Subject: Robotic lawn mower for gardens up to 500 m²

We mould plastics and assemble garden tools, and want to add a robotic lawn mower for home owners who won't lay a boundary wire. It steers by stereo camera and satellite. We plan 30,000 a year. It is a mid-priced product, so cost matters, but not before safety.

It should mow 500 m² in a day, with an hour's mowing on each charge. The owner sets the cutting height by hand, from 20 to 60 mm. It must climb 40% slopes and cross humps without scalping them. Please stay within 700 mm long, 460 mm wide, 280 mm high and 14 kg, so that one person can carry it and it fits our carton.

The blades must stop within two seconds of the stop control being pressed. The mower must notice when it is lifted or runs into something. It lives outdoors from spring to autumn and gets hosed down, so we ask for IPX5. It has to pass IEC 60335-2-107.

Some things are fixed. Our 20 V, 4 Ah battery pack (72 Wh) is 118 mm wide, 78 mm long and 66 mm high, plus its handle. Our dock charges at 1.8 A through two sprung contacts at the nose, 28 mm apart and 115 mm above the ground. The camera module is 64 x 16 mm, with lenses 50 mm apart. The satellite antenna is 90 mm across and 24.4 mm high, and needs open sky.

Our largest press takes mouldings up to 700 x 450 mm. We have no plastics welding line. Assembly is by hand, and our service partners must be able to reach the electronics with ordinary hand tools.

**Design reasoning**

**What a day's mowing asks for**

At 0.40 m/s a 200 mm cut covers 0.40 × 0.20 × 3,600 = 288 m² an hour. If overlap and turning leave 60% of that, one charge mows 173 m², so three runs do the 500 m². A charge takes 4 Ah / 1.8 A = 2.2 h, and the day's work takes 3 × 1 + 2 × 2.2 = 7.4 h. A 160 mm cut needs four runs and 10.6 h, which is too much of a day that may also have rain. I take 200 mm.

I plan for 12 kg. On a 40% slope, with a tenth of the weight as rolling drag, the thrust is 12 × 9.81 × (0.371 + 0.093) = 55 N. The second load case is a strike: both drive wheels at their peak torque push the mower against a kerb or stump.

**Two driven wheels and two casters**

Four driven wheels would grip better, but two more gearmotors add 2.1 kg, use up all of the mass allowance, and scuff the turf in every turn. So two rear wheels drive and steer, and the nose runs on casters. About 70% of the weight should rest on the drive wheels. The battery helps, as it lies behind the axle.

One caster on the centre line would be cheaper. It leaves 110 mm from the centre of mass to the tipping line. Two casters, 248 mm apart, leave 161 mm, so I use two.

The cutter lies between the axles, the camera looks down over the nose by 15.5°, and the antenna lies on the rear deck under a thin cap.

**Driving up the slope**

The tyres are 220 mm over their lugs, so each wheel needs 55 × 0.110 / 2 = 3.0 N·m. A bought 42 mm brushless motor of 25 W with a 100:1 planetary gearbox gives 4.5 N·m rated and 9 N·m peak. At 35 rpm the slope takes 11 W from each.

On the slope a standing mower asks 12 × 9.81 × 0.371 × 0.110 / 2 = 2.4 N·m of each wheel, and a motor without current would let it creep. So each motor has a spring brake of 0.1 N·m at its inner end, which holds 10 N·m through the gears. It takes 2 W to keep it open. The two motors end 10 mm apart, and the battery's lead passes between them.

The tyre's middle is 39 mm outside the 6001 bearing in the motor flange. With the whole mower on one wheel, the 12 mm shaft sees 118 × 39 / 170 = 27 MPa in bending. The wheel is moulded round a sintered steel hub. Its nut clamps steel on steel, so the plastic can't creep and loosen it. Three rows of 18 soft lugs are moulded over the rim.

At peak torque the strike force is 2 × 9 / 0.110 = 164 N if the lugs hold; the tyres' grip will often limit it to less. It sizes the caster rods, bent from 10 mm steel, and the cutter's suspension.

**Blades that give way**

A rigid steel bar of 200 × 40 × 2 mm holds about 19 J at 2,800 rpm, and a stone can take all of it. Three small blades that swing on screws hold under 1 J each. Folded back by 90°, a blade's outer corner lies at 87.5 mm, inside the 88 mm disc. A bought 65 W motor drives the disc directly: 0.22 N·m × 293 rad/s = 65 W.

**Setting the height, and floating over humps**

Raising the whole body on its wheels means lifting 12 kg by 40 mm, which is 4.7 J of hand work. The cutter head weighs about 1.4 kg, so I lift only that. It hangs on two parallel links, 125 mm long, which keep the disc level. A knob turns an acetal barrel cam through 288° in nine settings. Its groove moves a lever by 16.3 mm at 51 mm from the pivot, which gives 40 mm at the disc.

The lower link only rests on that lever. Seven ramped skids on the blade guard reach 5 mm below the blades, and a hump lifts the head by up to 125 × sin 6° = 13 mm. A closed box across each link keeps the two arms together, although the lever lifts on one side. The strike force on a skid puts 164 × 133 / 30 = 730 N on the lower link pins, which a stamped steel bracket carries into the tub.

**Keeping water out without welding**

A tub and an upper housing form one sealed room, closed by twelve screws from below. The seal is silicone sponge, 4.8 mm high and squeezed by 1.8 mm, because solid rubber would push up the roof from which the screw bosses hang. A rubber bellows closes the gap round the moving cutter. Lip seals and O-rings close the drive units, an O-ring round the blade motor's screws seals its face, other screws through the sealed walls have rubber rings, and a membrane vent evens out the pressure.

**Noticing a touch, a lift and the stop button**

The skirt slides 9 mm aft against two springs, which rise from 17 to 55 N and take (17 + 55) / 2 × 0.009 = 0.32 J. The body at 0.2 m/s brings 0.24 J. When the nose is lifted, the caster stems drop 10 mm and their magnets leave Hall sensors. The stop button moves 3 mm and opens a relay in the motor drivers' supply, yet leaves the drivers able to brake. The disc holds about 26 J, and 0.25 N·m stops it in 2 × 26 / (293 × 0.25) = 0.7 s.

**How the pieces are made**

At 30,000 a year nearly all the plastic is injection moulded. The body's covers are ASA, except the skirt, which is PP. The tub and other hidden structure are glass-filled PP, and the links, lever, disc and motor flanges are glass-filled PA6. Most covers have 1° of draft or more, and edges where mould halves shut on each other lean about 3° or more. Bearing bores in the flanges are cut after moulding, and the caster tubes are reamed.

The bracket, blades and charging plates are stamped, so each starts as flat sheet. Link pins and blade screws are cold headed, the disc's aluminium hub is turned, and the springs are wound. The bellows and main seal are pressed in moulds; gaskets and film are die cut. Motors, gearboxes, bearings, seals, battery, camera, antenna, modem and vision computer are bought.

**Leads, assembly and service**

The main board lies on the roof of the battery bay. Leads from the nose run aft through slotted ribs, and the blade motor's lead has a loop for the head's travel.

The tub takes the charging contacts, skirt, caster rods and drive units first. Then the cutter head goes in from above, 3 mm to the right, and slides left so that the lever's peg enters the cam. Boards and leads follow. The upper housing is built aside with its covers, and its five leads are long enough to be plugged while it is held 120 mm up. Knob, disc, wheels, battery and hatch come last.

For service, the knob comes off, then the twelve screws. The pod's face is glued in, so I would replace camera and pod together.

**Check against the brief**

- Size: met, at about 620 × 416 × 246 mm over skirt, hub caps and fenders, against 700 × 460 × 280.
- Mass: 12 kg is planned, against 14. The pieces' masses have still to be added up.
- 500 m² a day: to be tested. Three full hours mow 519 m² if the 60% holds, which leaves little to spare; a fourth run would stretch the day's work to 10.6 h.
- One hour per charge: to be tested. 72 Wh allows an average of 72 W with no reserve, and thick grass will shorten it. Holding the drives' two brakes open takes 4 W of the 72, and vision computer, modem, camera and antenna take 6.5 W. That leaves 61 W for the motors, less than the blade motor's rated 65 W, so the average cutting load has to be measured first.
- Cutting height 20 to 60 mm: the cam gives the whole range. Whether the head sinks fully at 20 mm is to be tested, for the reason under humps.
- 40% slope: torque met, 3.0 against 4.5 N·m. Grip on wet grass is to be tested. When the mower stands, the drives' brakes hold 10 N·m against 2.4, as far as the tyres grip.
- Humps: 13 mm of float at the six lower settings; whether it prevents scalping is to be tested. At the three highest the folded bellows ends it sooner. At the lowest, the bellows takes an estimated 6.6 N of the 9 N that presses the head down; cold rubber may hold it up, so this is to be tested.
- Blade stop in 2 s: 0.7 s by calculation, to be tested.
- Lift: missed at the tail. The casters sense the nose, which is to be tested; a lifted tail depends on the inertial sensor. Up to 320 × 0.371 = 119 mm, a slow lift looks to that sensor like a 40% slope, so the drive wheels need lift sensing of their own before release. It has to be worked out how a drive unit, which is bolted fast to the sealed tub, can drop and move a magnet as the caster stems do, and still keep water out. The model has no such sensing.
- Collision: the skirt senses the nose only; flanks and tail rely on motor current and the inertial sensor. At full speed the body brings 0.96 J and the skirt reaches its stop, so the controller slows the mower to 0.2 m/s near obstacles. Even then the geared rotors add about 0.2 J. That makes 0.44 J against the springs' 0.32, so the drivers must brake within the skirt's 9 mm. Their reaction time has to be worked out, then tested.
- IPX5: to be tested.
- Outdoors: ASA withstands sunlight. The PP skirt, wheel faces and hub caps, the TPE treads and key mat, and the PC console film need UV-stabilised grades, which the model doesn't name yet.
- IEC 60335-2-107: missed as long as a lifted tail can go unnoticed; the rest is to be tested.
- Battery, camera and antenna: met. The battery's bay is 119 × 67.7 mm at its narrowest, for 118 × 66. The camera's seat suits 64 × 16 mm and lenses 50 mm apart. The antenna has a 92 mm well, with only the plastic cap above it.
- Dock: to be tested. The charging plates' middles are 28 mm apart and 115.5 mm up. The screws lie at 118 mm; straight above the dock's contacts, their heads would reach down to 114.2 mm and meet them. So each screw stands 7 mm farther out, which leaves 3.8 mm from a contact's middle to the head. One plate serves both sides, as the left one is turned over.
- Press size: met. The longest moulding, the upper housing, is under 600 mm, and the widest, the skirt, is 390 mm, against 700 × 450.
- No welding, electronics reached with hand tools: met. Pieces are screwed, snapped, pressed, glued or overmoulded, and a screwdriver opens the housing.
- Cost: not costed. Bought parts and moulds have to be quoted before release.

design.py (build123d, millimetres) builds the pieces and their assembly, and ends with product, the parts list, where each made piece names the folder of its shop programs. Its other words: bodies: what moves as one, the first standing still; joins: how the copies of a body hold; joints: a tree, each at 0 in the pose drawn; holds_by: the pair that keeps a setting, or hand, or load; lifted: off the floor for this move; stops: copies that meet at the end of a range; loops: pins that close a linkage; couples: gears, screws, belts and cables; followers: pushed along until they touch; rolls: how it runs on the floor; springs: their two ends; cables: drawn only; order: each copy with the way it comes from, and how far; show: about six seconds of the product at work; along: threaded on before the wire is fixed; slings: cloth or cord fast to two bodies; yearly: how many are made in a year; spec: the ratings, loads, sizes and flows of such a product; drives: what moves each axis; tools: tool points with their payload; unit: two parts of one bought reducer or screw. Part 1 of 4:

FILE: design.py
"""Robotic lawn mower for 500 m2: two driven rear wheels, two casters, a floating cutter disc, a camera pod and a satellite antenna.

The origin lies on the ground under the middle of the rear axle. The nose points to -x; the left side is -y.
Outlines are lists of corners (u, v) or (u, v, radius).
"""

from functools import cache
from math import atan2, copysign, cos, degrees, hypot, radians, sin, tan

from build123d import *


# ---- moulding
WALL, THIN, TUB_WALL = 3, 2.5, 3.5
DRAFT, RIB_DRAFT = 1, 0.6
SHUT_OFF = 3.2  # the least lean of an edge along which the mould's halves shut on each other
COVE, ROOT = 1.5, 1  # inside radii: between two walls, and at the root of a rib
SEAM = 0.4  # between two covers
GATE_GAP = 0.6  # between a gate's flat and the next piece: room for its vestige
BOSS_R, PILOT_R, CLEAR_R = 3.7, 1.4, 2  # for 3.5 thread-forming screws
SMALL_BOSS_R, SMALL_PILOT_R = 3, 1.15  # for 2.9
BIG_BOSS_R, BIG_PILOT_R, BIG_CLEAR_R = 4.3, 1.65, 2.3  # for 4.2
SIDES = (-1, 1)

# ---- drive wheels; heights count outward from the inner face
AXLE_Z, WHEEL_Y, WHEEL_WIDE = 110, 157, 48
TREAD_R, RIM_R, FACE_R, LUGS = 101, 95, 87, 18
HUB_Z, WEB_Z, FACE_BACK_Z, FACE_Z = 4, 34, 43.2, 49
SPOKES, SPOKE_DEEP, FACE_WALL, CAP_R = 5, 5.5, 2, 18
CAP_FINGER, CAP_SLOT, CAP_CREST = 9, 1.5, 0.7  # the widths of the cap's fingers and slots, and how far the barbs' crest ends behind the face's collar
FACE_SCREW_R, HEX_FLATS, WHEEL_HUB_FLATS, WHEEL_HUB_END = 80, 10, 22, (9, 3)  # WHEEL_HUB_END: radius and length of its two round ends

# ---- drive units
MOTOR_Y, BRAKE_LONG, GEARBOX_Y, FLANGE_Y = 5, 20, 66, 125  # the spring brake fills the motor's inner end
GEAR_R, GEAR_RATIO, GEAR_PCD, SHAFT_R = 21, 100, 44, 6
FLANGE_THICK, FLANGE_BOLT, SPIGOT_R = 4, 29, 29
WHEEL_BEARING_Y, SHAFT_SEAL_Y, SHAFT_PLAY = 138, 147, 0.03  # the shaft is 12 f7, and slides into its 6001, so no press bears on the gears

# ---- casters
CASTER_X, CASTER_Y, CASTER_R, CASTER_WIDE = -320, 124, 39, 44
TRAIL, ROD_R, ROD_BEND, ROD_REACH = 24, 5, 12, 37
STEM_X, ROD_KNEE_Z, STEM_TOP, STEM_TUBE_TOP, STEM_PIN_Z = CASTER_X - TRAIL, 80, 137, 126, 95.5
CASTER_SEAT, CASTER_SCREW_R, LIFT_DROP, STEM_TAPPED, STEM_TUBE_R, BUSH_SEAT_R = 11, 23, 10, 9, 9, 6
AXLE_PIN, AXLE_END, AXLE_TAPPED, ROD_CHAMFER = CASTER_SEAT + 6.5, CASTER_SEAT + 5.7, 12, 0.5  # from the wheel's middle; they leave the bearings 0.7 of end play, for the wheel swells when wet
AXLE_R = ROD_R - 0.025  # up to the cross pin, so that the plated axle slides into the 10 bore of its 6800 bearings
CASTER_COVER = (13.3, 20.3, 21.8)  # its radius, and its two faces from the wheel's middle

# ---- chassis tub; half outlines run from nose to tail
FLOOR_Z, SUMP_Z, RIM_FRONT, RIM_REAR, RIM_STEP = 100, 58, 136, 168, (-168, -112)
FLOOR_TOP, TUB_NOSE, TUB_TAIL, TUB_SIDE, TUB_DATUM = FLOOR_Z + TUB_WALL, -420, 112, 112, 150
TUB_PLAN = [(TUB_NOSE, 62, 30), (-360, 143, 30), (-160, 143, 20), (-122, TUB_SIDE, 20), (TUB_TAIL, TUB_SIDE, 14)]
GROOVE_WIDE, GROOVE_DEEP, SEAL_HIGH, SEAL_SQUEEZE = 5, 8, 4.8, 1.8
HOUSING_SCREWS = [(x, s * y, z) for x, y, z in ((-400, 50, 138), (-288, 125, 138), (-190, 125, 138), (-66, 92, 170), (46, 91, 170), (92, 91, 170)) for s in SIDES]
BAY_FRONT, BAY_MOUTH, BAY_SIDE, BAY_Z = 34, 118, 60.4, (61.5, 131)
GASKET_THICK, PAD = 3, (100, 24, 11)
HATCH_X, HATCH_SCREWS, HATCH_RIBS = 120, [(s * y, z) for y, z in ((73, 70), (73, 122), (24, 140)) for s in SIDES], (97, 127)
PANEL_Y, PANEL_SCREWS = 144, [(-78, 110), (-78, 140)]

# ---- upper housing
DECK_Z, LID_UNDER, LEDGE = 206, 7, 5  # LID_UNDER: below the hood's skin; LEDGE: above the tub's rim
APRON_Z, NOSE_TAB_Z, SHOULDER_Z = 126, 98, 180
APRON_PLAN = [(-448, 0, 350), (-438.5, 85, 34), (-364.5, 167, 38), (-166, 167, 15), (-136, PANEL_Y, 12), (-56, PANEL_Y, 8), (-40, 127, 8), (124, 127, 10), (146, 94, 10)]
APRON_EDGE = [(-500, APRON_Z), (-178, APRON_Z, 20), (-136, 106, 3), (-134, 80, 1), (-128.5, 80, 1), (-125, 146, 2), (-93, 156, 40), (45, 156, 10), (62, 152, 10), (124, 152, 10), (180, 170)]  # the seam ahead of the side cover leans 3 degrees, for the mould's shut-off
HEM, HEM_LINE = 0.6, [(-125.7, 140), (-124.5, 151, 2), (-95, 161, 40), (110, 162.5, 20), (180, 172)]  # the proud band along the apron's edge, and its top
REAR_PLAN = [(-86, 124.5, 6), (123, 124.5, 9), (144, 93, 9)]
REAR_CHAMFER = [(128, DECK_Z, 4), (160, 175)]
DECK_GROOVES = [(x, s * y) for x, y in ((116, 19), (98, 57), (12, 90)) for s in SIDES]

# ---- hood and saddle: a domed top, a facet at each front corner, and two flanks; (centre, radius)
HOOD_TOP, HOOD_CORNER, HOOD_FLANK = ((-210, 0, -207), 430), ((-199, -61, -264), 500), ((18, 43), 188)
HOOD_Z = 137
HOOD_PLAN = [(-455, 0, 360), (-445, 88, 40), (-368, 174, 45), (-160, 174, 18), (-106, 150, 4)]
HOOD_EDGE = [(-500, HOOD_Z), (-165, HOOD_Z, 25), (-90, 186)]
HOOD_SCREWS = [(x, s * y, z) for x, y, z in ((-392, 66, 158), (-296, 98, 183)) for s in SIDES]
SADDLE_TOP, CHANNEL_Z, CHANNEL_SIDE = 228, 218, 54
SADDLE_PLAN = [(-262, 40, 100), (-270, 106, 6), (-244, 134, 20), (-152, 134, 20), (-120, 146, 8), (-113, 153, 5), (-62, 153, 4), (-62, 128, 4), (-87, 128, 2), (-88, 116, 4), (-143, 62, 8), (-143, 43.5, 4), (-193, 43.5, 14)]
SADDLE_SCREWS = [(x, s * 72, DECK_Z) for x in (-238, -172) for s in SIDES]
RAIN_X, RAIN_Y, RAIN_FLOOR, RAIN_TAB = -244, -163, 148, 21

# ---- skirt
SKIRT_Z, SKIRT_NOSE_Z, SKIRT_TOP, SKIRT_END, SKIRT_SIDE, SHELF_Z = 50, 62, 124, -125, 195, 96
SKIRT_NOSE = [(-475, 0, 380), (-463, 98, 60), (-377, SKIRT_SIDE, 65)]
SKIRT_SHOULDER = [(84, -5), (106, 11), (SKIRT_TOP + 4, 33)]  # (height, inset)
SKIRT_PROFILE = [(-500, 57), (-452, 98, 30), (-427, SKIRT_TOP, 10), (-186, SKIRT_TOP, 15), (-139, 103, 6), (-116, 53)]
SKIRT_RIBS, SIGN_PANEL = (-115, -69, -23, 23, 69, 115), (-274, 65, 156, 22)
BUMP, BUMP_SLOTS = 9, [(x, s * y) for x, y in ((-398, 26), (-228, 129)) for s in SIDES]  # its springs take 0.32 J: the mower at the 0.2 m/s to which it slows near obstacles
BUMP_SLOT_WIDE = (9, 9, 9.8, 9.8)  # the front pair guides; the rear pair leaves the skirt room to grow in the sun
BUMP_SPRING_X, BUMP_SPRING_Y, BUMP_SPRING_LONG, TROUGH_Z = -426, 68, 28, 86
FIN_X, FIN, TROUGH_LONG = BUMP_SPRING_X + BUMP_SPRING_LONG, (10, 3.4), BUMP_SPRING_LONG + 0.8  # the tub's fins take the springs off the troughs' aft walls
BUMP_SENSOR_X, BUMP_MAGNET_X, BUMP_MAGNET_Z, BUMP_MAGNET = -404, -400, 93.8, (10, 5)  # the magnet starts off centre, where its field falls steeply
CHARGE_X, CHARGE_FLOOR_X, CHARGE_PAD_X, CHARGE_Y, CHARGE_Z = -445, -434, -422, 14, 118
CHARGE_PLATE, CHARGE_RISE, CHARGE_SCREW_Y = (24, 26, 1), -2.5, 21  # CHARGE_RISE: of the plate's middle over its screw, which stands farther out, clear of the dock's contact
CHARGE_NUT, LUG_THICK, LUG_BARREL, WAVE_THICK = (7, 3.2), 0.8, (1.8, 6.5, 12.5), 0.5  # an M4 nut; the barrel's radius and its two ends

# ---- console, knob, camera pod, antenna, fenders
CONSOLE_TOP, CONSOLE_PLAN = 234, [(-192, 42, 14), (-53, 42, 12)]
CONSOLE_SCREWS = [(x, s * 33.5, DECK_Z) for x in (-130, -72) for s in SIDES]
STOP_X, STOP_TOP, STOP_FLOOR, STOP_POST_Y, STOP_TRAVEL = -165, 245, 222, 23, 3
PANEL_X, FILM, FILM_SIZE, DISPLAY_X, DISPLAY, KEY_HOLE = -99, 0.5, (84, 74), -117, (26, 50), (7.6, 12.6)
KEYS = [(x, y) for x in (-93, -82) for y in (-17, 0, 17)]
KEY_BOARD_Z, KEY_BOARD, KEY_BOARD_HOLES = 224, (78, 56), [(x, s * 22) for x in (-34.5, 34.5) for s in SIDES]
CONSOLE_SOCKET_X, CONSOLE_DRAINS = -100, (STOP_X, -112)
STOP_DRAIN = (10, 3)  # the slot in each side of the console, which empties the stop button's well
KNOB_X, KNOB_R, KNOB_TOP, KNOB_STEM_R, KNOB_SEAT, KNOB_TURN, KNOB_STEPS = -234, 27.5, 229, 7.5, 196.6, 288, 8
POD_AT, POD_TILT, POD_SIDE, POD_RIDGE, POD_SLOPE = (-445, 0, 231), 15.5, 43, (-386, 0, 243), 37.5
POD_TOP, POD_CREST = 244.3, -392
POD_FRONT = [(0, 10), (0, -23, 2), (8.5, -34.5, 2), (11.5, -80)]
LENS_DOWN, LENS_Y, LENS_R, GLASS = 12.5, 25, 5.5, (70, 16)
FACE_BACK, CAMERA, CAMERA_FRONT, CAMERA_SEAT, CAMERA_BACK, CAMERA_SCREW_Y, POD_STOP_Y = 0.5 + THIN, (64, 16), 5.2, 13, 14.6, 12, 34.5  # depths along the line of sight
PLINTH_Z, POD_SCREW_X, POD_SCREW_Y, POD_CABLE_X = 204, -368, 22, -380
PUCK_X, PUCK_R, PUCK_Z, PUCK_TOP, NECK_R = 46, 78.5, 219, 242, 72
PUCK_SCREWS = [(PUCK_X + a * 42, b * 42, DECK_Z) for a in SIDES for b in SIDES]
ANTENNA_Z, ANTENNA_SCREW_R = 212, 30
FENDER_R, FENDER_LIP, FENDER_Y = 136, 6.5, (150, 197)
FENDER_SCREWS = [(-46, 105), (-24, 105)]
GROMMETS = [(POD_CABLE_X, 0, PLINTH_Z), (CONSOLE_SOCKET_X, 0, DECK_Z), (PUCK_X, 0, DECK_Z), (-222, -129, RIM_FRONT + LEDGE)]
PANEL_LEAD_X, STOP_LEAD_X = 1.8, -2.4  # in the console's grommet

# ---- cutter, set to 40 between 20 and 60
DISC_X, CUT_Z, CUT_TRAVEL, CUT_R = -160, 40, 20, 100
BLADE_PIVOT_R, BLADE, BLADES, DISC_R, DISC_Z, HUB_SEAT, HUB_TOP, HUB_PCD = 75, (35, 18, 0.6), 3, 88, 41.3, 47, 62, 30
INSERT_LONG, INSERT_HOLE_R = 7, 2.8
INSERT_TOP = DISC_Z + INSERT_LONG
GUARD_Z, GUARD_R, CUP_Z, CUP_TOP, CUP_R, BLADE_MOTOR_Z, BLADE_MOTOR_PCD = 58, 104, 62.4, 176, 35, 65.4, 44
SLEEVE, MOTOR_RING_R = (4.3, 6, 7), 27.9  # steel sleeves carry the motor's screws through guard and cup; the groove of an O-ring 54 x 1.5
SLEEVE_Z, GUARD_EDGE = BLADE_MOTOR_Z - SLEEVE[2], CUT_Z + 3
SKID_Z, SKID_R, SKID_NOSE_Z, SKID_TURNS, DECK_FRONT = CUT_Z - 5, 119, CUT_Z + 7, range(-42, 43, 14), DISC_X - 130  # the skids lie lower than the blades' screws
OPENING_R, DISH_R, DISH_Z, RING_SCREW_R, RING_SCREWS, RING_THICK = 43, 66, 93.5, 60.5, 8, 4.4
FOLDS, FOLD_R, FOLD_WALL, BELLOWS_FLANGE, BELLOWS_LIP, BEAD_R = 9, (39, 49), 2.5, 1.6, 1.3, (32, 53)  # FOLD_WALL is measured level; a bead on the lip and one on the flange seal
FOLD_BEND = (0.3, 0.6)  # radii in a fold's notch and on its crest; the deep notch leaves the flanks supple, so the head sinks by its weight
LINK, LINK_Z, LINK_Y, LINK_THICK, LINK_HIGH, PIN_R = 125, (138, 168), 39.6, 4, 14, 3
PIVOT_X, FINGER_AT, LIFT_SPRING, LINK_BOX = DISC_X - LINK, KNOB_X - DISC_X + LINK, (15, -30), (6.5, 24)
BRACKET_Z, BRACKET_Y, BRACKET_THICK, BRACKET_X, BRACKET_NOTCH = 110, 44, 2, (-303, -248), (-263, 25)
CHEEK_TOP, CHEEK_BACK, CHEEK_KNEE, EMBOSS, HEAD_SHIFT = LINK_Z[1] + 10, -273, 122, (4, 2), 3  # HEAD_SHIFT: the head goes in so far to the right, and slides its peg into the cam
BRACKET_SCREWS, BRACKET_PEGS = [(x, s * 34) for x in (-296, -254) for s in SIDES], [(-280, s * 14) for s in SIDES]
LIFT_SEAT = (PIVOT_X + LIFT_SPRING[0], LIFT_SPRING[1], BRACKET_Z + BRACKET_THICK)
CAM_Z, CAM_R, BARREL_Z, GROOVE_R, FLANK, DETENT_R, CAM_LIFT = 114, 24.5, (123, 152), 22, 12, 22.5, 2 * CUT_TRAVEL * FINGER_AT / LINK
CAM_POST_TOP, BALL_Z, BALL_SEAT = 142, BARREL_Z[0] - 1.84, 2.24  # BALL_SEAT: the ball's middle over the end of its spring
LEVER_Y, FLOAT = (25.3, 29.3), 6  # FLOAT: the degrees by which the ground, under the skids, can lift the links off the lever
PEG_R, FINGER_Y = 2, LEVER_Y[1] + 0.2  # the tip of the link's finger stands behind the lever, and keeps its peg in the groove

# ---- electronics
BOARD_THICK, MAIN_BOARD_AT, MAIN_BOARD, MAIN_BOARD_HOLES = 1.6, (54, 0, 146), (104, 156), [(-17, -53), (-17, -7), (-17, 43), (43, -42), (43, 42)]
HALL_BOARD, HALL_HOLES, HALL_SENSOR_X, HALL_SOCKET_X = (36, 30), [(-9, s * 10) for s in SIDES], 13, -9
HALL_PLACES = [Location((STEM_X, s * (CASTER_Y - HALL_SENSOR_X), 146), (0, 0, s * 90)) for s in SIDES] + [Location((BUMP_SENSOR_X + HALL_SENSOR_X, 0, 111), (0, 0, 180))]
VISION_AT, VISION_HOLES = (-338, 0, 112), [(a * 23, b * 34) for a in SIDES for b in SIDES]
MODEM_AT, MODEM_HOLES = (-240, 92, 112), [(s * 26, 0) for s in SIDES]
BATTERY, BATTERY_Z, BATTERY_LEAD_Z, PLUG_LONG, VENT_AT = (78, 118, 66), 62.4, 116, 10, (-20, 0)
LANE_Z, COMBS = 126, (-280, -114)
LANES = {"charge": (54, 2.5), "return": (59, 2.5), "vision": (65, 4), "right lift": (71, 3), "bump": (-56, 3), "left lift": (-62, 3), "rain": (-68, 2.5)}  # of the leads along the tub: y, diameter
SOCKETS = {  # on the main board, from its middle
    "left motor": (-44, -66), "blade motor": (-44, -30), "battery": (-45, 2), "thermistor": (-45, 13), "charge": (-45, 26), "right motor": (-44, 59),
    "left lift": (8, -71), "bump": (23, -71), "rain": (37, -71), "right lift": (8, 71), "vision": (28, 71),
    "console": (45, -26), "stop": (45, 0), "antenna": (45, 24),
}


# ======== shapes that many pieces use

SIDE_VIEW, END_VIEW = Plane.XZ, Plane.YZ
ON_BASE = (Align.CENTER, Align.CENTER, Align.MIN)
CUT, KEEP = Mode.SUBTRACT, Mode.INTERSECT


def outline(corners, inset=0.0, z=0.0):
    """A closed wire through the corners, moved inward by inset; its radii stay concentric."""
    spots = [(Vector(c[0], c[1], z), c[2] if len(c) > 2 else 0) for c in corners]
    if sum(a.cross(b).Z for (a, _), (b, _) in zip(spots, spots[1:] + spots[:1])) < 0:
        spots.reverse()
    bends = []
    for (a, _), (b, radius), (c, _) in zip(spots[-1:] + spots[:-1], spots, spots[1:] + spots[:1]):
        u, v = (b - a).normalized(), (c - b).normalized()
        turn = atan2(u.cross(v).Z, u.dot(v))
        b = b + Vector(-u.Y - v.Y, u.X + v.X) * (inset / (1 + u.dot(v)))
        r = max(radius - copysign(1, turn) * inset, 0.4) if radius else 0
        run = r * abs(tan(turn / 2))
        bends.append((b - u * run, b + (v - u).normalized() * (r / cos(turn / 2) - r) if r else None, b + v * run))
    edges = []
    for (start, middle, end), (onward, _, _) in zip(bends, bends[1:] + bends[:1]):
        edges += [Edge.make_three_point_arc(start, middle, end)] if middle is not None else []
        edges.append(Edge.make_line(end, onward))
    return Wire(edges)


def both(half):
    """The whole outline from the half that has v >= 0."""
    return half + [(c[0], -c[1], *c[2:]) for c in half[::-1] if c[1]]


def oblong(u, v, long, wide, radius=0):
    return [(u + a * long / 2, v + b * wide / 2, radius) for a, b in ((-1, -1), (1, -1), (1, 1), (-1, 1))]


def prism(corners, z0, z1, inset=0.0, draft=0.0, datum=None, plane=Plane.XY):
    """An outline extruded from z0 to z1 of the plane. It has its size at datum (z0), and narrows toward +z by draft."""
    lean = lambda z: inset + (z - (z0 if datum is None else datum)) * tan(radians(draft))
    if not draft:
        return Solid.extrude(Face(outline(corners, inset, z0)), (0, 0, z1 - z0)).transform_shape(plane.reverse_transform)
    return Solid.make_loft([outline(corners, lean(z), z) for z in (z0, z1)], ruled=True).transform_shape(plane.reverse_transform)


def below(edge, rise=0.0, plane=SIDE_VIEW, reach=600):
    """All that lies under a line of the side view, which is moved up by rise."""
    return prism([*edge, (edge[-1][0], -100), (edge[0][0], -100)], -reach, reach, -rise, plane=plane)


def level(z):
    """All that lies under z."""
    return prism(oblong(0, 0, 1400, 1400), -100, z)


def post(x, y, tip, root, radius, draft=RIB_DRAFT, plane=Plane.XY):
    """A round boss or core pin: it has its radius at the tip, and grows toward the root."""
    way = plane.z_dir * copysign(1, root - tip)
    seat, long = Plane(plane.from_local_coords((x, y, tip)), z_dir=way), abs(root - tip)
    return Solid.make_cone(radius, radius + long * tan(radians(draft)), long, seat) if draft else Solid.make_cylinder(radius, long, seat)


def bore(x, y, z0, z1, radius, plane=Plane.XY):
    return post(x, y, z0, z1, radius, 0, plane)


def rib(a, b, tip, root, thick=1.8, plane=Plane.XY):
    """A straight rib from a to b, with that thickness at its tip."""
    a, b = Vector(a), Vector(b)
    across = Vector(a.Y - b.Y, b.X - a.X).normalized() * (thick / 2)
    corners = [tuple(p)[:2] for p in (a - across, b - across, b + across, a + across)]
    return prism(corners, min(tip, root), max(tip, root), 0, copysign(RIB_DRAFT, tip - root), tip, plane)


def axial(points):
    """The section (radius, z) of a round piece, to be revolved about z."""
    return Plane.XZ * Face(outline(points))


def lies_in(edge, planes):
    """planes: such as {"Z": 100}."""
    return all(abs(getattr(edge @ k, axis) - at) < 0.01 for axis, at in planes.items() for k in (0, 0.3, 0.6, 1))


def inside_corners(shape, **planes):
    """The sharp edges at which two faces meet in a hollow corner; with X, Y or Z, those that lie in that plane."""
    beside = {}
    for face in shape.faces():
        for edge in face.edges():
            if lies_in(edge, planes):
                beside.setdefault(edge, []).append((face.normal_at(edge @ 0.5), edge % 0.5))
    return ShapeList(edge for edge, sides in beside.items() if len(sides) == 2 and sides[0][0].cross(sides[1][0]).dot(sides[0][1]) < -0.7)


def rounded(solid, radius, **planes):
    """The solid, with its edges in that plane rounded."""
    return solid.fillet(radius, [edge for edge in solid.edges() if lies_in(edge, planes)])


def polar(radius, count, start=0.0, x=0.0, y=0.0):
    return [(x + radius * cos(radians(start + 360 * k / count)), y + radius * sin(radians(start + 360 * k / count))) for k in range(count)]


def flank_plane(side):
    """Looks at the left (-1) or right (1) side: u is x on the left and -x on the right, v is the height, and z runs outward."""
    return Plane(origin=(0, 0, 0), x_dir=(-side, 0, 0), z_dir=(0, side, 0))


def rim_line(rise=0.0):
    """The tub's rim in the side view: low under the hood, high over the axle."""
    return [(-520, RIM_FRONT + rise), (RIM_STEP[0], RIM_FRONT + rise, 20), (RIM_STEP[1], RIM_REAR + rise, 20), (220, RIM_REAR + rise)]


# ======== outer bodies; t moves the surface inward


def ball(centre, radius):
    """A sphere whose seam and poles lie away from the covers."""
    return Solid.make_sphere(radius, Plane(centre, x_dir=(0, 0, -1), z_dir=(0, 1, 0)))


@cache
def flanks(t):
    (y, z), radius = HOOD_FLANK
    left, right = (Solid.make_cylinder(radius - t, 760, Plane((-520, s * y, z), x_dir=(0, 0, -1), z_dir=(1, 0, 0))) for s in SIDES)
    return left + right + prism(oblong(0, z, 2 * y, 2 * (radius - t)), -520, 240, plane=END_VIEW)


def domed(blank, t):
    """The blank, cut down to the hood's top, corner facets and flanks."""
    (x, y, z), radius = HOOD_CORNER
    for surface in (ball(HOOD_TOP[0], HOOD_TOP[1] - t), *(ball((x, s * y, z), radius - t) for s in SIDES), flanks(t)):
        blank &= surface
    return blank


@cache
def hood_body(t):
    return domed(prism(both(HOOD_PLAN), 125 - t, 230, t, 2, HOOD_Z), t)


@cache
def saddle_body(t):
    blank = prism(both(SADDLE_PLAN), 160 - t, 235, t, DRAFT, 186) & flanks(t)
    blank &= below([(-285, 191), (-250, SADDLE_TOP, 4), (-146, SADDLE_TOP, 40), (-40, 200)], -t)
    channel = [(-CHANNEL_SIDE - 3, 250), (-CHANNEL_SIDE, CHANNEL_Z, 1.5), (CHANNEL_SIDE, CHANNEL_Z, 1.5), (CHANNEL_SIDE + 3, 250)]
    return blank - prism(channel, -300, 0, -t, plane=END_VIEW)


def hood_wells(t):
    return [post(x, y, z - t, 230, BOSS_R + 1.3 + t, 3) for x, y, z in HOOD_SCREWS]


def plinth(t):
    """The seat of the camera pod, which stands up through the hood."""
    return prism(oblong(POD_SCREW_X - 6, 0, 34, 64, 8), 150, PLINTH_Z - t, t, 2, PLINTH_Z)


@cache
def lid_dome(t, out=0.0):
    """The roof over the tub. Its wall runs on downward as the tongue of the main seal."""
    blank = prism(both(TUB_PLAN), 110 - t, DECK_Z - t, t - 4.3 - out, RIB_DRAFT, TUB_DATUM)
    front = domed(blank & prism(oblong(-380, 0, 360, 400), 0, 300), LID_UNDER + t)
    front += blank & flanks(LID_UNDER + t) & prism(oblong(-145 + t / 2, 0, 130 - t, 400), 0, 300)
    niche = prism(oblong(RAIN_X + 6, -142, 58, 48, 8), 100, 220, -t, -DRAFT, RIM_FRONT)  # for the rain sensor's lead
    return front - hood_wells(t) - niche + plinth(t)


@cache
def lid_rear(t):
    blank = prism(both(REAR_PLAN), 160 - t, 215, t, DRAFT, SHOULDER_Z) & below([(-120, DECK_Z), *REAR_CHAMFER], -t)
    blank &= below([(-140, DECK_Z - 18), (-120, DECK_Z + 2), (120, DECK_Z + 2), (140, DECK_Z - 18)], -t, END_VIEW)
    return blank - [prism(oblong(x + 50, y, 100, 12, 3), DECK_Z - 4 - t, 215, -t, -20, DECK_Z - 4) for x, y in DECK_GROOVES]


@cache
def lid_tray(t):
    """The ledge round the dome, with the dark apron that hangs from it."""
    top = rim_line(LEDGE)[:-1] + [(-58, RIM_REAR + LEDGE, 8), (-46, SHOULDER_Z, 8), (220, SHOULDER_Z)]
    return prism(both(APRON_PLAN), 70 - t, 190, t, RIB_DRAFT, APRON_Z) & below(top, -t)


@cache
def lid_body(t):
    return lid_tray(t) + lid_dome(t) + lid_rear(t)


@cache
def under_lid(rise=0.0):
    """What lies under the apron's edge. At the nose the apron reaches down round the charging window."""
    tab = [(-122, 134), (-82, NOSE_TAB_Z, 6), (-33, NOSE_TAB_Z, 1), (-31, 133, 3), (31, 133, 3), (33, NOSE_TAB_Z, 1), (82, NOSE_TAB_Z, 6), (122, 134)]
    nose = prism(oblong(-500, 0, 190, 236), 0, 200)
    return below(APRON_EDGE, rise) - nose + (below(tab, rise, END_VIEW) & nose & (level(APRON_Z + rise) + prism(oblong(-500, 0, 200, 80), 0, 140)))


@cache
def skirt_body(t):
    plan = lambda *tail: both(SKIRT_NOSE + list(tail))
    lower = prism(plan((SKIRT_END, SKIRT_SIDE, 8)), 40 - t, 90, t, DRAFT, SKIRT_Z)
    lower &= below([(-215, 55), (-178, 77), (178, 77), (215, 55)], -t, END_VIEW)
    upper_plan = plan((-194, SKIRT_SIDE - 0.05, 80), (SKIRT_END - 0.5, SKIRT_SIDE - 13, 6))
    upper = prism(upper_plan, 40 - t, SKIRT_TOP + 2, t, DRAFT, SKIRT_Z)
    slope = 1.35  # the wall, measured level across the shoulder
    shoulder = Solid.make_loft([outline(plan((-194, SKIRT_SIDE, 80), (-60, SKIRT_SIDE - 26)), inset + slope * t, z) for z, inset in SKIRT_SHOULDER])
    upper &= shoulder.rotate(Axis((-330, 0, SHELF_Z), (0, 1, 0)), -1.2) + level(SKIRT_SHOULDER[0][0] + 6)
    body = upper + (lower & prism(oblong(-100, 0, 190, 500), 0, 200))
    body &= below(SKIRT_PROFILE, -t)
    notch = [(-130, 134), (-86, SHELF_Z, 6), (86, SHELF_Z, 6), (130, 134)]
    return body - prism(notch, -520, -360, -t, plane=END_VIEW)


def under_skirt(rise=0.0):
    """What lies under the skirt's edge, which is raised across the nose."""
    return below([(-260, SKIRT_Z), (-153, SKIRT_Z, 1.5), (-145, SKIRT_NOSE_Z, 3), (145, SKIRT_NOSE_Z, 3), (153, SKIRT_Z, 1.5), (260, SKIRT_Z)], rise, END_VIEW)


def pod_plane():
    """The camera's frame: x across, y up the pod's face, z backward along the line of sight."""
    return Plane(POD_AT, x_dir=(0, 1, 0), z_dir=(cos(radians(POD_TILT)), 0, sin(radians(POD_TILT))))


def pod_section():
    return [(-POD_SIDE, 0, 12), (POD_SIDE, 0, 12), (POD_SIDE + 3, -90), (-POD_SIDE - 3, -90)]


def before_pod(back=0.0):
    """What lies ahead of the pod's stepped face, moved back by back; in the camera's frame."""
    across = Plane((0, 0, 0), x_dir=(0, 0, 1), z_dir=(-1, 0, 0))
    return prism([*POD_FRONT, (-60, -80), (-60, 10)], -80, 80, -back, plane=across)


@cache
def pod_body(t):
    down = Plane(POD_RIDGE, x_dir=(0, 1, 0), z_dir=(cos(radians(POD_SLOPE)), 0, -sin(radians(POD_SLOPE))))
    back = [(-64, -16), (-28, 0, 6), (28, 0, 6), (64, -16), (64, -140), (-64, -140)]
    blank = prism(pod_section(), -10 - t, 130, t, plane=pod_plane()) & prism(back, -120, 120, t, plane=down)
    return blank & below([(-480, POD_TOP), (POD_CREST, POD_TOP), (-370, 239), (-300, 239)], -t)


def over_hood(gap):
    return ball(HOOD_TOP[0], HOOD_TOP[1] + gap)


@cache
def console_body(t):
    body = prism(both(CONSOLE_PLAN), DECK_Z - 5 - t, CONSOLE_TOP - t, 0.75 * t, 1.5, DECK_Z)
    return body - prism(oblong(STOP_X, 0, 40.1, 72.1, 8.8), STOP_FLOOR - t, 240, -0.6 * t, -DRAFT, STOP_FLOOR)


@cache
def base_body(t):
    """The antenna's neck, and the block that runs from it round the console's tail."""
    plan = both([(-52.5, 43, 10), (-86, 43, 3), (-86, 68, 5), (34, 68, 3)])
    block = prism(plan, DECK_Z - 5 - t, PUCK_Z - t, t, 1.5, DECK_Z) & below([(-100, PUCK_Z + 2), (10, PUCK_Z + 2), (36, 196)], -t)
    body = block + post(PUCK_X, 0, PUCK_Z - t, DECK_Z - 5 - t, NECK_R - t, 1.5)
    return body - post(PUCK_X, 0, ANTENNA_Z - t, 230, 46 + t, 2) - [post(x, y, z + THIN - t, 230, BOSS_R + 0.8 + t, 2) for x, y, z in PUCK_SCREWS]


@cache
def fender_body(t):
    inner, outer = FENDER_Y
    plan = [(-94, inner, 0 if t else 2), (11.5, inner, t + 3), (11.5, outer, t + 3), (-88, outer, 5)]
    return prism(plan, 180 - t, 250, t, DRAFT, 225) & bore(0, AXLE_Z, -250, 250, FENDER_R - t, SIDE_VIEW)


def under_fender(rise=0.0):
    """What is cut away under the fender: the wheel's room, and all below its inner wall."""
    wall = [(-120, 214), (-57, 189, 4), (-12, 200, 2), (-8.5, 262), (-120, 262)]  # its rear edge leans 3 degrees, for the mould's shut-off
    return bore(0, AXLE_Z, -260, 260, FENDER_R - FENDER_LIP + rise, SIDE_VIEW) - prism(wall, -FENDER_Y[0] - 5, 260, rise, plane=SIDE_VIEW)


# ======== covers


def screw_bosses(spots, roof, inside):
    """Bosses that hang from a cover's roof down to each (x, y, z), and their pilot holes, which end under the skin."""
    bosses = Compound([post(x, y, z, 260, BOSS_R) for x, y, z in spots]) & roof
    pilots = Compound([post(x, y, z + 40, z - 1, PILOT_R - 0.3, 0.5) for x, y, z in spots]) & inside
    return bosses, pilots


def make_hood():
    with BuildPart() as hood:
        add(hood_body(0))
        creases = [e for e in hood.edges() if e.position_at(0.5).Z > 150 and e.position_at(0.5).X < -270 and abs(e.position_at(0.5).Y) > 5]
        fillet(creases, 40)
        add(hood_body(WALL), mode=CUT)
        add(below(HOOD_EDGE), mode=CUT)
        add(saddle_opening(), mode=CUT)
        add(plinth_opening(), mode=CUT)
        add(prism(oblong(RAIN_X, RAIN_Y, 26, 15, 6), 143, 180, 0, -DRAFT), mode=CUT)  # the rain sensor's window
        bosses, pilots = screw_bosses(HOOD_SCREWS, hood_body(WALL / 2), hood_body(WALL - 0.6))
        add(bosses)
        add(pilots, mode=CUT)
    return hood.part


def saddle_opening(more=0.0):
    return prism(both(SADDLE_PLAN[:5] + [(-113, 153, 5), (-112, 190), (-40, 190)]), 150, 240, -SEAM - more, -DRAFT, 186)


def plinth_opening():
    return prism(oblong(POD_SCREW_X - 6, 0, 39, 69, 9), 160, 215, 0, -DRAFT, 180)


def under_saddle(rise=0.0):
    """The room that the upper housing takes under the saddle."""
    return (flanks(LID_UNDER - SEAM - rise) & level(DECK_Z + SEAM + rise)) + level(RIM_REAR + LEDGE + SEAM + rise)


def make_saddle():
    with BuildPart() as saddle:
        add(saddle_body(0))
        add(saddle_body(WALL), mode=CUT)
        add(under_saddle(), mode=CUT)
        add(post(KNOB_X, 0, 210, 220, 13.5, DRAFT), mode=CUT)
        bosses, pilots = screw_bosses(SADDLE_SCREWS, saddle_body(WALL / 2), saddle_body(WALL - 0.6))
        add(bosses)
        add(pilots, mode=CUT)
        for step in range(KNOB_STEPS + 1):  # a tick for each 5 of cutting height; those at the nose lie on the front edge
            turn = KNOB_TURN * (step / KNOB_STEPS - 0.5)
            tick = prism(oblong(KNOB_X + KNOB_R + 3, 0, 4, 1.2), CHANNEL_Z - 0.4, CHANNEL_Z + 1, 0, -10)
            add(tick.rotate(Axis((KNOB_X, 0, 0), (0, 0, 1)), turn), mode=CUT)
    return saddle.part


def skirt_opening():
    """The hole in the skirt's top; it leaves a lip all round and a shelf across the nose."""
    half = [(-378, 82, 6), (-428, 82, 5), (-361, 160, 30), (-188, 160, 30), (-142, 152, 10), (-100, 180)]
    return prism(both(half), SKIRT_Z - 5, 140, 0, -SHUT_OFF, SKIRT_TOP)


def make_skirt():
    lug_z = SHELF_Z - WALL
    with BuildPart() as skirt:
        add(skirt_body(0))
        nose = prism(both(SKIRT_NOSE + [(SKIRT_END, SKIRT_SIDE)]), SKIRT_NOSE_Z - 2, 86, -1, DRAFT, SKIRT_Z) & below(SKIRT_PROFILE, -0.3)
        add(Compound([prism(oblong(-460, y, 60, 3), 55, 90, 0, DRAFT) for y in SKIRT_RIBS]) & nose)
        add(skirt_body(WALL), mode=CUT)
        add(under_skirt(), mode=CUT)
        add(skirt_opening(), mode=CUT)
        add(sign_panel(), mode=CUT)
        add(skirt_hangers(0))
        add(skirt_hangers(WALL), mode=CUT)
        add(spring_troughs(THIN))
        add(spring_troughs(0) + fin_slots(), mode=CUT)
        magnet_r, magnet_top = BUMP_MAGNET[0] / 2, BUMP_MAGNET_Z + BUMP_MAGNET[1]  # the tub's floor keeps the magnet in its pocket
        add([post(BUMP_MAGNET_X, 0, tip, SHELF_Z - WALL / 2, magnet_r + 2) for tip in (BUMP_MAGNET_Z - THIN, magnet_top)])
        add(bore(BUMP_MAGNET_X, 0, BUMP_MAGNET_Z, magnet_top + 1, magnet_r - 0.07), mode=CUT)
        add([prism(oblong(x - BUMP / 2, y, 9 + BUMP, wide, 4.4), lug_z - 1, SHELF_Z + 1) for (x, y), wide in zip(BUMP_SLOTS, BUMP_SLOT_WIDE)], mode=CUT)
        add([bore(x, y, lug_z - 1, SHELF_Z + 1, 6) for x, y, _ in HOUSING_SCREWS[:2]], mode=CUT)  # for the screwdriver
    return skirt.part


def skirt_hangers(t):
    """On each side a tray hangs from the top lip, and reaches in under the tub."""
    trays, lean = [], (SKIRT_TOP - SHELF_Z + WALL) * tan(radians(SHUT_OFF))
    for x, y in BUMP_SLOTS[2:]:
        s = copysign(1, y)
        section = [(s * (118 - t), SHELF_Z - WALL), (s * (163 - lean), SHELF_Z - WALL, 4), (s * (163 + (3 * t - 1) * tan(radians(SHUT_OFF))), SKIRT_TOP - 1 + 3 * t), (s * (118 - t), SKIRT_TOP - 1 + 3 * t)]
        tray = prism([(u - s * t * (abs(u) < 130) * 2, v, *r) for u, v, *r in section], x - 23 - t, x + 17 + t, t, plane=END_VIEW)
        trays.append(tray if t else tray & prism(oblong(x - 3, y, 38, 100), 80, 130, 0, -DRAFT))
    return trays


def spring_troughs(t):
    """Each holds its spring, a little squeezed, until the skirt is on the tub."""
    return [prism(oblong(BUMP_SPRING_X + TROUGH_LONG / 2, s * BUMP_SPRING_Y, TROUGH_LONG, 9.6, 1), TROUGH_Z - t, SHELF_Z + (-1 if t else 1), -t, -DRAFT, TROUGH_Z) for s in SIDES]


def fin_slots():
    """Through the floor and the aft wall of each trough."""
    long, wide = FIN
    return [prism(oblong(FIN_X + (long - BUMP) / 2, s * BUMP_SPRING_Y, long + BUMP + 2, wide + 1, 1), TROUGH_Z - THIN - 1, SHELF_Z + 1, 0, -SHUT_OFF) for s in SIDES]


def sign_panel():
    """The sunk frame on the left side, with eight fields for the warning signs."""
    x, z, long, high = SIGN_PANEL
    face = Plane((x, -SKIRT_SIDE + (z - SKIRT_Z) * tan(radians(DRAFT)), z), x_dir=(1, 0, 0), z_dir=(0, -cos(radians(DRAFT)), sin(radians(DRAFT))))
    fields = [prism(oblong((k - 3.5) * 19, 0, 16.5, high - 5, 2), -1, 2, plane=face) for k in range(8)]
    return prism(oblong(0, 0, long, high, 3), -0.6, 1, plane=face) - fields


def make_camera_pod():
    with BuildPart() as pod:
        add(pod_body(0))
        add(pod_body(THIN), mode=CUT)
        add(pod_plane() * before_pod(), mode=CUT)
        add(over_hood(0.15), mode=CUT)
        stops = Compound([rib((POD_AT[0] - 5, s * POD_STOP_Y), (POD_AT[0] + 17, s * POD_STOP_Y), POD_AT[2] - 19, POD_TOP) for s in SIDES])
        add((stops & pod_body(THIN / 2)) - pod_plane() * before_pod(FACE_BACK))  # the face bears on them
        bosses, pilots = screw_bosses([(POD_SCREW_X, s * POD_SCREW_Y, PLINTH_Z) for s in SIDES], pod_body(THIN / 2), pod_body(THIN - 0.4))
        add(bosses)
        add(pilots, mode=CUT)
    return pod.part


def make_pod_face():
    """In the camera's frame."""
    with BuildPart() as face:
        add(prism(pod_section(), 0, 20, THIN + 0.1, -RIB_DRAFT, 14))
        add(before_pod(FACE_BACK), mode=KEEP)
        add(before_pod(0.5), mode=CUT)
        add(pod_plane().to_local_coords(over_hood(0.3)), mode=CUT)
        add([post(s * CAMERA_SCREW_Y, -LENS_DOWN, CAMERA_SEAT, 2, SMALL_BOSS_R) for s in SIDES])
        add([post(s * CAMERA_SCREW_Y, -LENS_DOWN, 4, CAMERA_SEAT + 1, SMALL_PILOT_R - 0.1, 0.5) for s in SIDES], mode=CUT)
        add([post(s * LENS_Y, -LENS_DOWN, CAMERA_FRONT - 0.1, 2, LENS_R + 2.6) for s in SIDES])
        add([bore(s * LENS_Y, -LENS_DOWN, FACE_BACK, CAMERA_FRONT, LENS_R + 1.2) for s in SIDES], mode=CUT)  # for O-rings 11 x 1.5, which shut the room behind the glass
        add(prism(oblong(0, -LENS_DOWN, GLASS[0] + SEAM, GLASS[1] + SEAM, 4), -1, 1.5), mode=CUT)  # the glass's seat
        add([bore(s * LENS_Y, -LENS_DOWN, -1, FACE_BACK + 1, LENS_R + 0.2) for s in SIDES], mode=CUT)
        add(prism(oblong(0, 0, 4 * POD_SIDE, 2 * (THIN + GATE_GAP)), 0, 20, 0, RIB_DRAFT, FACE_BACK), mode=CUT)  # the gate's flat, which the glue covers
    return face.part


def stop_drain(side):
    wide, high = STOP_DRAIN
    return prism(oblong(-side * STOP_X, STOP_FLOOR + high / 2 + 0.1, wide, high, 0.8), 35.5, 46, 0, -RIB_DRAFT, plane=flank_plane(side))


def make_console():
    roof = CONSOLE_TOP - THIN
    with BuildPart() as console:
        add(console_body(0))
        chamfer(console.faces().sort_by(Axis.Z)[-1].outer_wire().edges(), 1)
        add(console_body(THIN), mode=CUT)
        add(level(DECK_Z), mode=CUT)
        fillet(inside_corners(console.part, Z=roof), 0.8)
        add([stop_drain(s) for s in SIDES], mode=CUT)
        add([post(x, y, z, roof + 1, BOSS_R) for x, y, z in CONSOLE_SCREWS])
        add([post(x, y, roof, z - 1, PILOT_R - 0.2, 0.5) for x, y, z in CONSOLE_SCREWS], mode=CUT)
        add([post(PANEL_X + x, y, KEY_BOARD_Z + BOARD_THICK, roof + 1, SMALL_BOSS_R) for x, y in KEY_BOARD_HOLES])
        add([bore(PANEL_X + x, y, KEY_BOARD_Z, roof + 1.1, SMALL_PILOT_R) for x, y in KEY_BOARD_HOLES], mode=CUT)
        with BuildSketch(Plane.XY.offset(CONSOLE_TOP)):
            with Locations((PANEL_X, 0)):
                RectangleRounded(FILM_SIZE[0] + SEAM, FILM_SIZE[1] + SEAM, 8)
        extrude(amount=-FILM, mode=CUT)
        with BuildSketch(Plane.XY.offset(CONSOLE_TOP)):
            with Locations((DISPLAY_X, 0)):
                Rectangle(DISPLAY[0] + 0.6, DISPLAY[1] + 0.6)
            with Locations(*KEYS):
                RectangleRounded(*KEY_HOLE, 2)
        extrude(amount=-THIN - 0.2, mode=CUT)
        with Locations(*[(STOP_X, y, STOP_FLOOR) for y in (-STOP_POST_Y, 0, STOP_POST_Y)]):
            Hole(4.1, THIN + 0.5)
        add([prism([(x - 7.5, DECK_Z - 1), (x + 7.5, DECK_Z - 1), (x + 6.5, DECK_Z + 2.5), (x - 6.5, DECK_Z + 2.5)], -50, 50, plane=SIDE_VIEW) for x in CONSOLE_DRAINS], mode=CUT)  # water and the beeper's sound leave here
    return console.part


def make_console_film():
    """Clear, and unbroken over the display."""
    with BuildPart() as film:
        with BuildSketch():
            RectangleRounded(*FILM_SIZE, 8)
            with Locations(*[(x - PANEL_X, y) for x, y in KEYS]):
                RectangleRounded(*KEY_HOLE, 2, mode=CUT)
        extrude(amount=FILM)
    return film.part


def make_key_mat():
    """Its rim is glued under the console's roof, which shuts the key holes. Its keys stand 0.3 proud of the film."""
    foot, roof, x = KEY_BOARD_Z + BOARD_THICK, CONSOLE_TOP - THIN, (KEYS[0][0] + KEYS[-1][0]) / 2
    with BuildPart() as mat:
        add(prism(oblong(x, 0, 26, 53, 3), foot, roof, 0, DRAFT))
        add(prism(oblong(x, 0, 23, 50, 1.5), foot - 1, roof - 1, 0, DRAFT), mode=CUT)
        add([prism(oblong(u, v, 7, 12, 1.8), roof - 0.5, CONSOLE_TOP + 0.3, 0, 2) for u, v in KEYS])
        add([post(u, v, foot + 4, roof - 0.5, 1.5, 3) for u, v in KEYS])
    return mat.part

def stop_body(t):
    foot, brow = STOP_FLOOR + STOP_TRAVEL, STOP_TOP - 4
    return Solid.make_loft([outline(oblong(STOP_X, 0, 39.5, 71.5, 8.5), inset + t, z) for z, inset in ((foot - t, 0), (brow - t / 3, 0.5), (STOP_TOP - t, 2.8))], ruled=True)


def make_stop_button():
    roof, end = STOP_TOP - THIN, STOP_FLOOR - THIN
    with BuildPart() as button:
        add(stop_body(0))
        add(stop_body(THIN), mode=CUT)
        add([post(STOP_X, s * STOP_POST_Y, end, roof + 1, 3.7) for s in SIDES])
        add([post(STOP_X, s * STOP_POST_Y, roof, end - 1, PILOT_R - 0.2, 0.5) for s in SIDES], mode=CUT)
        add([rib((STOP_X - 4, 0), (STOP_X + 4, 0), 234, roof + 1), rib((STOP_X, -4), (STOP_X, 4), 234, roof + 1)])
    return button.part


def knob_body(t):
    foot = CHANNEL_Z + 0.6
    bar = prism(oblong(0, 0, 2 * KNOB_R - 1.5, 17, 6), foot - t, KNOB_TOP + 1, t, 4, foot) & bore(0, KNOB_TOP - 160, -20, 20, 160 - t, SIDE_VIEW)
    return bar + post(0, 0, foot + THIN - t, foot - t, KNOB_R - t, DRAFT)


def make_knob():
    with BuildPart() as knob:
        add(knob_body(0))
        add(knob_body(THIN - 0.3) & prism(oblong(0, 0, 80, 13), 200, 240), mode=CUT)
        add(post(0, 0, KNOB_SEAT, KNOB_TOP - 1.5, KNOB_STEM_R))
        add(knob_spigot(0.1), mode=CUT)
        add(post(0, 0, KNOB_SEAT + 14, 235, 3.8), mode=CUT)
        add(bore(0, 0, KNOB_SEAT + 10, KNOB_SEAT + 15, CLEAR_R), mode=CUT)
        add(prism([(18, -2.5), (24, 0), (18, 2.5)], KNOB_TOP - 2.4, KNOB_TOP + 1, 0, -5), mode=CUT)  # the pointer
    return knob.part


def knob_spigot(play=0.0):
    """The cam's end, which the knob's socket takes: a hexagon less one corner, so that the pointer goes on one way only."""
    end = KNOB_SEAT + 11
    return prism([(4.4, -1.4), (4.4, 1.4), *polar(5.2, 6)[1:]], KNOB_SEAT - 1, end + 5 * play, -play, RIB_DRAFT, end)


def make_antenna_base():
    with BuildPart() as base:
        add(base_body(0))
        add(base_body(THIN), mode=CUT)
        add(level(DECK_Z), mode=CUT)
        fillet(inside_corners(base.part, Z=ANTENNA_Z), ROOT)
        fillet(inside_corners(base.part, Z=PUCK_Z - THIN), ROOT)
        revolve(Pos(PUCK_X, 0) * axial([(66, PUCK_Z - 1), (67.6, PUCK_Z - 1), (67.5, PUCK_Z + 2), (66.1, PUCK_Z + 2)]), Axis((PUCK_X, 0, 0), (0, 0, 1)))  # centres the O-ring
        with Locations(*[(x, y, z + THIN) for x, y, z in PUCK_SCREWS]):
            Hole(CLEAR_R, 4)
        with Locations(*[(x, y, ANTENNA_Z) for x, y in polar(ANTENNA_SCREW_R, 3, 0, PUCK_X)]):
            Hole(1.7, 4)
        with Locations((PUCK_X, 0, ANTENNA_Z)):
            Hole(10, 4)
    return base.part


def puck_body(t):
    return Solid.revolve(axial([(0, PUCK_Z - t), (PUCK_R - t, PUCK_Z - t), (PUCK_R - 0.6 - t, PUCK_TOP - 2.5 - t, 3.5 - t), (30, PUCK_TOP - t, 300), (0, PUCK_TOP - t)]), 360, Axis.Z)


def make_antenna_cap():
    with BuildPart() as cap:
        add(puck_body(0))
        add(puck_body(THIN), mode=CUT)
        revolve(axial([(68, PUCK_Z + 1.6), (69.8, PUCK_Z + 1.6), (70, PUCK_TOP - 3.5), (67.8, PUCK_TOP - 3.5)]), Axis.Z)  # presses the O-ring
        fillet(inside_corners(cap.part), ROOT)
        bosses, pilots = screw_bosses([(x - PUCK_X, y, z + THIN) for x, y, z in PUCK_SCREWS], puck_body(THIN / 2) + level(PUCK_Z), puck_body(THIN - 0.4) + level(PUCK_Z))
        add(bosses)
        add(pilots, mode=CUT)
    return cap.part


def make_right_fender():
    (front, y), (back, _) = FENDER_SCREWS
    wall = FENDER_Y[0] + 1.2
    with BuildPart() as fender:
        add(fender_body(0))
        add(fender_body(WALL), mode=CUT)
        fillet(inside_corners(fender.part), COVE)
        add(under_fender(), mode=CUT)
        add(prism([(front - 9, y - 8, 6), (back + 9, y - 8, 6), (back + 9, wall), (front - 9, wall)], DECK_Z, DECK_Z + WALL, 0, DRAFT))
        gussets = Compound([rib((x, y - 4), (x, wall), DECK_Z + 17, DECK_Z + 1, 2.1) for x in (front - 6, (front + back) / 2, back + 6)])
        add(gussets & below([(y - 8, DECK_Z + 8), (y + 17, DECK_Z + 13, 20), (wall + 5, DECK_Z + 16)], 0, END_VIEW))
        fillet(inside_corners(fender.part).filter_by_position(Axis.Y, y - 8, wall), ROOT)
        with Locations(*[(x, y, DECK_Z + WALL) for x, y in FENDER_SCREWS]):
            Hole(CLEAR_R, 4)
    return fender.part


def make_left_fender():
    with BuildPart() as fender:
        add(mirror_y(make_right_fender()))
    return fender.part


def mirror_y(shape):
    return shape.mirror(Plane.XZ)


def make_left_side_cover():
    """The panel ahead of the wheel."""
    plan = [(-128, 80, 1), (-57, 80, 3), (-57, 155.5, 2), (-93, 155.5, 38), (-124.5, 145.5, 2)]
    with BuildPart() as cover:
        add(prism(plan, PANEL_Y - WALL, PANEL_Y - 0.2, plane=SIDE_VIEW))
        add(prism(oblong(-92, 83.5, 80, 1), PANEL_Y - 0.9, PANEL_Y + 1, plane=SIDE_VIEW), mode=CUT)
        with Locations(*[SIDE_VIEW * Pos(x, z, PANEL_Y) for x, z in PANEL_SCREWS]):
            Hole(CLEAR_R, 4)
    return cover.part


def make_right_side_cover():
    with BuildPart() as cover:
        add(mirror_y(make_left_side_cover()))
    return cover.part


def hatch_body(t):
    """The plate, and the hollow grip low on it."""
    grip = prism(oblong(0, 77, 116, 34, 6), HATCH_X - t, 141 - t, t, 3, HATCH_X, END_VIEW) & below([(100, 118), (150, 78)], -t)
    return grip if t else grip + prism(oblong(0, 101, 162, 90, 9), HATCH_X, HATCH_X + WALL, 0, DRAFT, plane=END_VIEW)


def make_battery_hatch():
    with BuildPart() as hatch:
        add(hatch_body(0))
        fillet(inside_corners(hatch.part, X=HATCH_X + WALL), COVE)
        add(hatch_body(WALL), mode=CUT)
        fillet(inside_corners(hatch.part), COVE)
        add([rib((5 - BAY_SIDE, z), (BAY_SIDE - 5, z), HATCH_X - 6.5, HATCH_X + 1, plane=END_VIEW) for z in HATCH_RIBS])  # above and below the pad
        fillet(inside_corners(hatch.part, X=HATCH_X), 0.6)
        with Locations(*[END_VIEW * Pos(y, z, HATCH_X + WALL) for y, z in HATCH_SCREWS]):
            Hole(CLEAR_R, 4)
    return hatch.part


def make_charge_block():
    middle = CHARGE_Z + CHARGE_RISE
    with BuildPart() as block:
        add(prism(oblong(0, middle, 60, 33, 3), CHARGE_X, CHARGE_FLOOR_X + THIN, 0, -DRAFT, plane=END_VIEW))
        add([prism(oblong(s * CHARGE_Y, middle, *CHARGE_PLATE[:2], 2), CHARGE_X - 1, CHARGE_FLOOR_X, -0.2, DRAFT, CHARGE_FLOOR_X, END_VIEW) for s in SIDES], mode=CUT)
        add([post(s * CHARGE_SCREW_Y, CHARGE_Z, CHARGE_PAD_X, CHARGE_FLOOR_X + 1, 5.6, 3, END_VIEW) for s in SIDES])
        pocket = lambda y: polar((CHARGE_NUT[0] + 0.2) / 2 / cos(radians(30)), 6, 0, y, CHARGE_Z)  # for the nut that clamps the plate to its screw
        add([prism(pocket(s * CHARGE_SCREW_Y), CHARGE_FLOOR_X - 1, CHARGE_FLOOR_X + CHARGE_NUT[1], 0, RIB_DRAFT, CHARGE_FLOOR_X, END_VIEW) for s in SIDES], mode=CUT)
        add([post(s * CHARGE_SCREW_Y, CHARGE_Z, CHARGE_PAD_X + 1, CHARGE_FLOOR_X - 1, 2.15, plane=END_VIEW) for s in SIDES], mode=CUT)
    return block.part


def make_charge_plate():
    with BuildPart() as plate:
        with BuildSketch():
            with Locations((CHARGE_SCREW_Y - CHARGE_Y, CHARGE_RISE)):
                RectangleRounded(*CHARGE_PLATE[:2], 2.5)
            Circle(2.15, mode=CUT)
        extrude(amount=CHARGE_PLATE[2])
    return plate.part


def rain_body(t):
    return prism(oblong(RAIN_X, RAIN_Y + 3, 30, 18, 7), RIM_FRONT + LEDGE - t, 180, t, DRAFT, RAIN_FLOOR)


def make_rain_cup():
    foot = RIM_FRONT + LEDGE
    with BuildPart() as cup:
        add(rain_body(0))
        add(prism(oblong(RAIN_X, RAIN_Y + 3, 2 * RAIN_TAB + 9, 9, 4), foot, foot + THIN, 0, DRAFT))
        add(flanks(WALL + 0.3), mode=KEEP)
        add(prism(oblong(RAIN_X, RAIN_Y + 1, 25, 17, 5), RAIN_FLOOR, 185, 0, -DRAFT), mode=CUT)
        add(prism(oblong(RAIN_X, RAIN_Y + 3, 25, 13, 5), foot - 1, RAIN_FLOOR - WALL, 0, DRAFT), mode=CUT)
        add(prism([(RAIN_X - 2.5, foot - 1), (RAIN_X + 2.5, foot - 1), (RAIN_X + 2, foot + 3.5), (RAIN_X - 2, foot + 3.5)], 145, 156, plane=SIDE_VIEW), mode=CUT)  # the leads' way out
        add([bore(RAIN_X + s * 2.8, RAIN_Y + 3, foot, RAIN_FLOOR + 1, 1.23) for s in SIDES], mode=CUT)
        with Locations(*[(RAIN_X + s * RAIN_TAB, RAIN_Y + 3, foot + THIN) for s in SIDES]):
            Hole(1.7, 3)
    return cup.part


# ======== chassis


def roof_rib(x):
    """Across the rear deck, from tongue to tongue, with rounded roots."""
    roof = DECK_Z - WALL
    half = [(0.9, roof - 8), (1, roof, ROOT), (3, roof + 0.2), (3, roof + 1)]
    return prism([(x + u, *rest) for u, *rest in half] + [(x - u, *rest) for u, *rest in half[::-1]], -TUB_SIDE - 2, TUB_SIDE + 2, plane=SIDE_VIEW)


@cache
def make_upper_housing():
    tip, ledge, roof = GROOVE_DEEP - SEAL_HIGH + SEAL_SQUEEZE, RIM_FRONT + LEDGE, DECK_Z - WALL
    tongue = prism(both(TUB_PLAN), 120, 215, -3.6, -RIB_DRAFT, TUB_DATUM) - rounded(prism(both(TUB_PLAN), 110, roof, WALL - 4.3, RIB_DRAFT, TUB_DATUM), COVE, Z=roof)
    with BuildPart() as lid:
        add(lid_body(0))
        add(prism(both(APRON_PLAN), 140, 175, -HEM, RIB_DRAFT, APRON_Z) & below(HEM_LINE))
        add(lid_body(WALL), mode=CUT)
        add(under_lid(), mode=CUT)
        add((tongue & lid_body(WALL / 2)) - below(rim_line(), -tip))
        fillet(inside_corners(lid.part, Z=ledge), COVE)
        fillet(inside_corners(lid.part, Z=ledge - WALL), ROOT)
        fillet(inside_corners(lid.part).filter_by_position(Axis.X, TUB_NOSE - 5, POD_SCREW_X + 15).filter_by_position(Axis.Z, ledge + 5, PLINTH_Z), COVE)  # in the nose and round the plinth
        fillet(inside_corners(lid.part, Z=roof).filter_by(lambda edge: TUB_SIDE + 3 < abs((edge @ 0.5).Y) < TUB_SIDE + 5 and edge.length > 100), COVE)  # outside the tongue
        add(Compound([post(x, y, z, 230, BIG_BOSS_R) for x, y, z in HOUSING_SCREWS]) & lid_body(WALL / 2))
        add(Compound([post(x, y, z + (22 if 2 <= k < 6 else 36), z - 1, BIG_PILOT_R - 0.2, 0.5) for k, (x, y, z) in enumerate(HOUSING_SCREWS)]) & lid_body(WALL - 0.6), mode=CUT)
        add([post(x, y, z + 25, DECK_Z, 2.2) for x, y, z in HOUSING_SCREWS[2:6]], mode=CUT)  # the tallest bosses are cored from above
        add([post(x, s * y, DECK_Z - 13, roof + 1, BOSS_R) for x, y in FENDER_SCREWS for s in SIDES])
        add([post(x, s * y, DECK_Z - 11, DECK_Z + 1, PILOT_R - 0.05, 0.5) for x, y in FENDER_SCREWS for s in SIDES], mode=CUT)
        add([post(RAIN_X + s * RAIN_TAB, RAIN_Y + 3, ledge - 9.5, ledge - 1, 2.7) for s in SIDES])
        add([bore(RAIN_X + s * RAIN_TAB, RAIN_Y + 3, ledge - 7.7, ledge + 1, SMALL_PILOT_R) for s in SIDES], mode=CUT)
        add(Compound([roof_rib(x) for x in (-10, 22, 70)]) & lid_rear(WALL / 2))
        add([post(KNOB_X, 0, KNOB_SEAT + 0.4, roof + 1, 11), post(KNOB_X, 0, CHANNEL_Z + 0.3, DECK_Z - 1, 11.6)])
        add([post(KNOB_X, 0, KNOB_SEAT, 220, KNOB_STEM_R + 0.2), bore(KNOB_X, 0, CHANNEL_Z - 2, 220, KNOB_STEM_R + 1.8)], mode=CUT)
        with Locations(*HOOD_SCREWS, *SADDLE_SCREWS, *CONSOLE_SCREWS, *PUCK_SCREWS, *[(POD_SCREW_X, s * POD_SCREW_Y, PLINTH_Z) for s in SIDES]):
            Hole(CLEAR_R, WALL + 0.5)
        with Locations(*GROMMETS):
            Hole(6, WALL + 0.5)
    return lid.part


def hall_posts():
    return [tuple((place * Pos(x, y)).position) for place in HALL_PLACES for x, y in HALL_HOLES]


@cache
def tub_body(t):
    """Outside of the tub, less the wells of the housing screws and the hollow pedestals of the lift sensors."""
    body = prism(both(TUB_PLAN), SUMP_Z + t, 180 + t, t, -DRAFT, TUB_DATUM)
    body -= below([(-520, FLOOR_Z), (-47, FLOOR_Z, 3), (-42, 40)], t)
    body += post(DISC_X, 0, DISH_Z + t, FLOOR_TOP + 2, DISH_R - t, DRAFT)
    wells = [post(x, y, z - TUB_WALL + t, 40, 5 + t, DRAFT) for x, y, z in HOUSING_SCREWS]
    return body - wells - [post(x, y, z - 14 + t, 90, 3 + t, DRAFT) for x, y, z in hall_posts()[:4]]
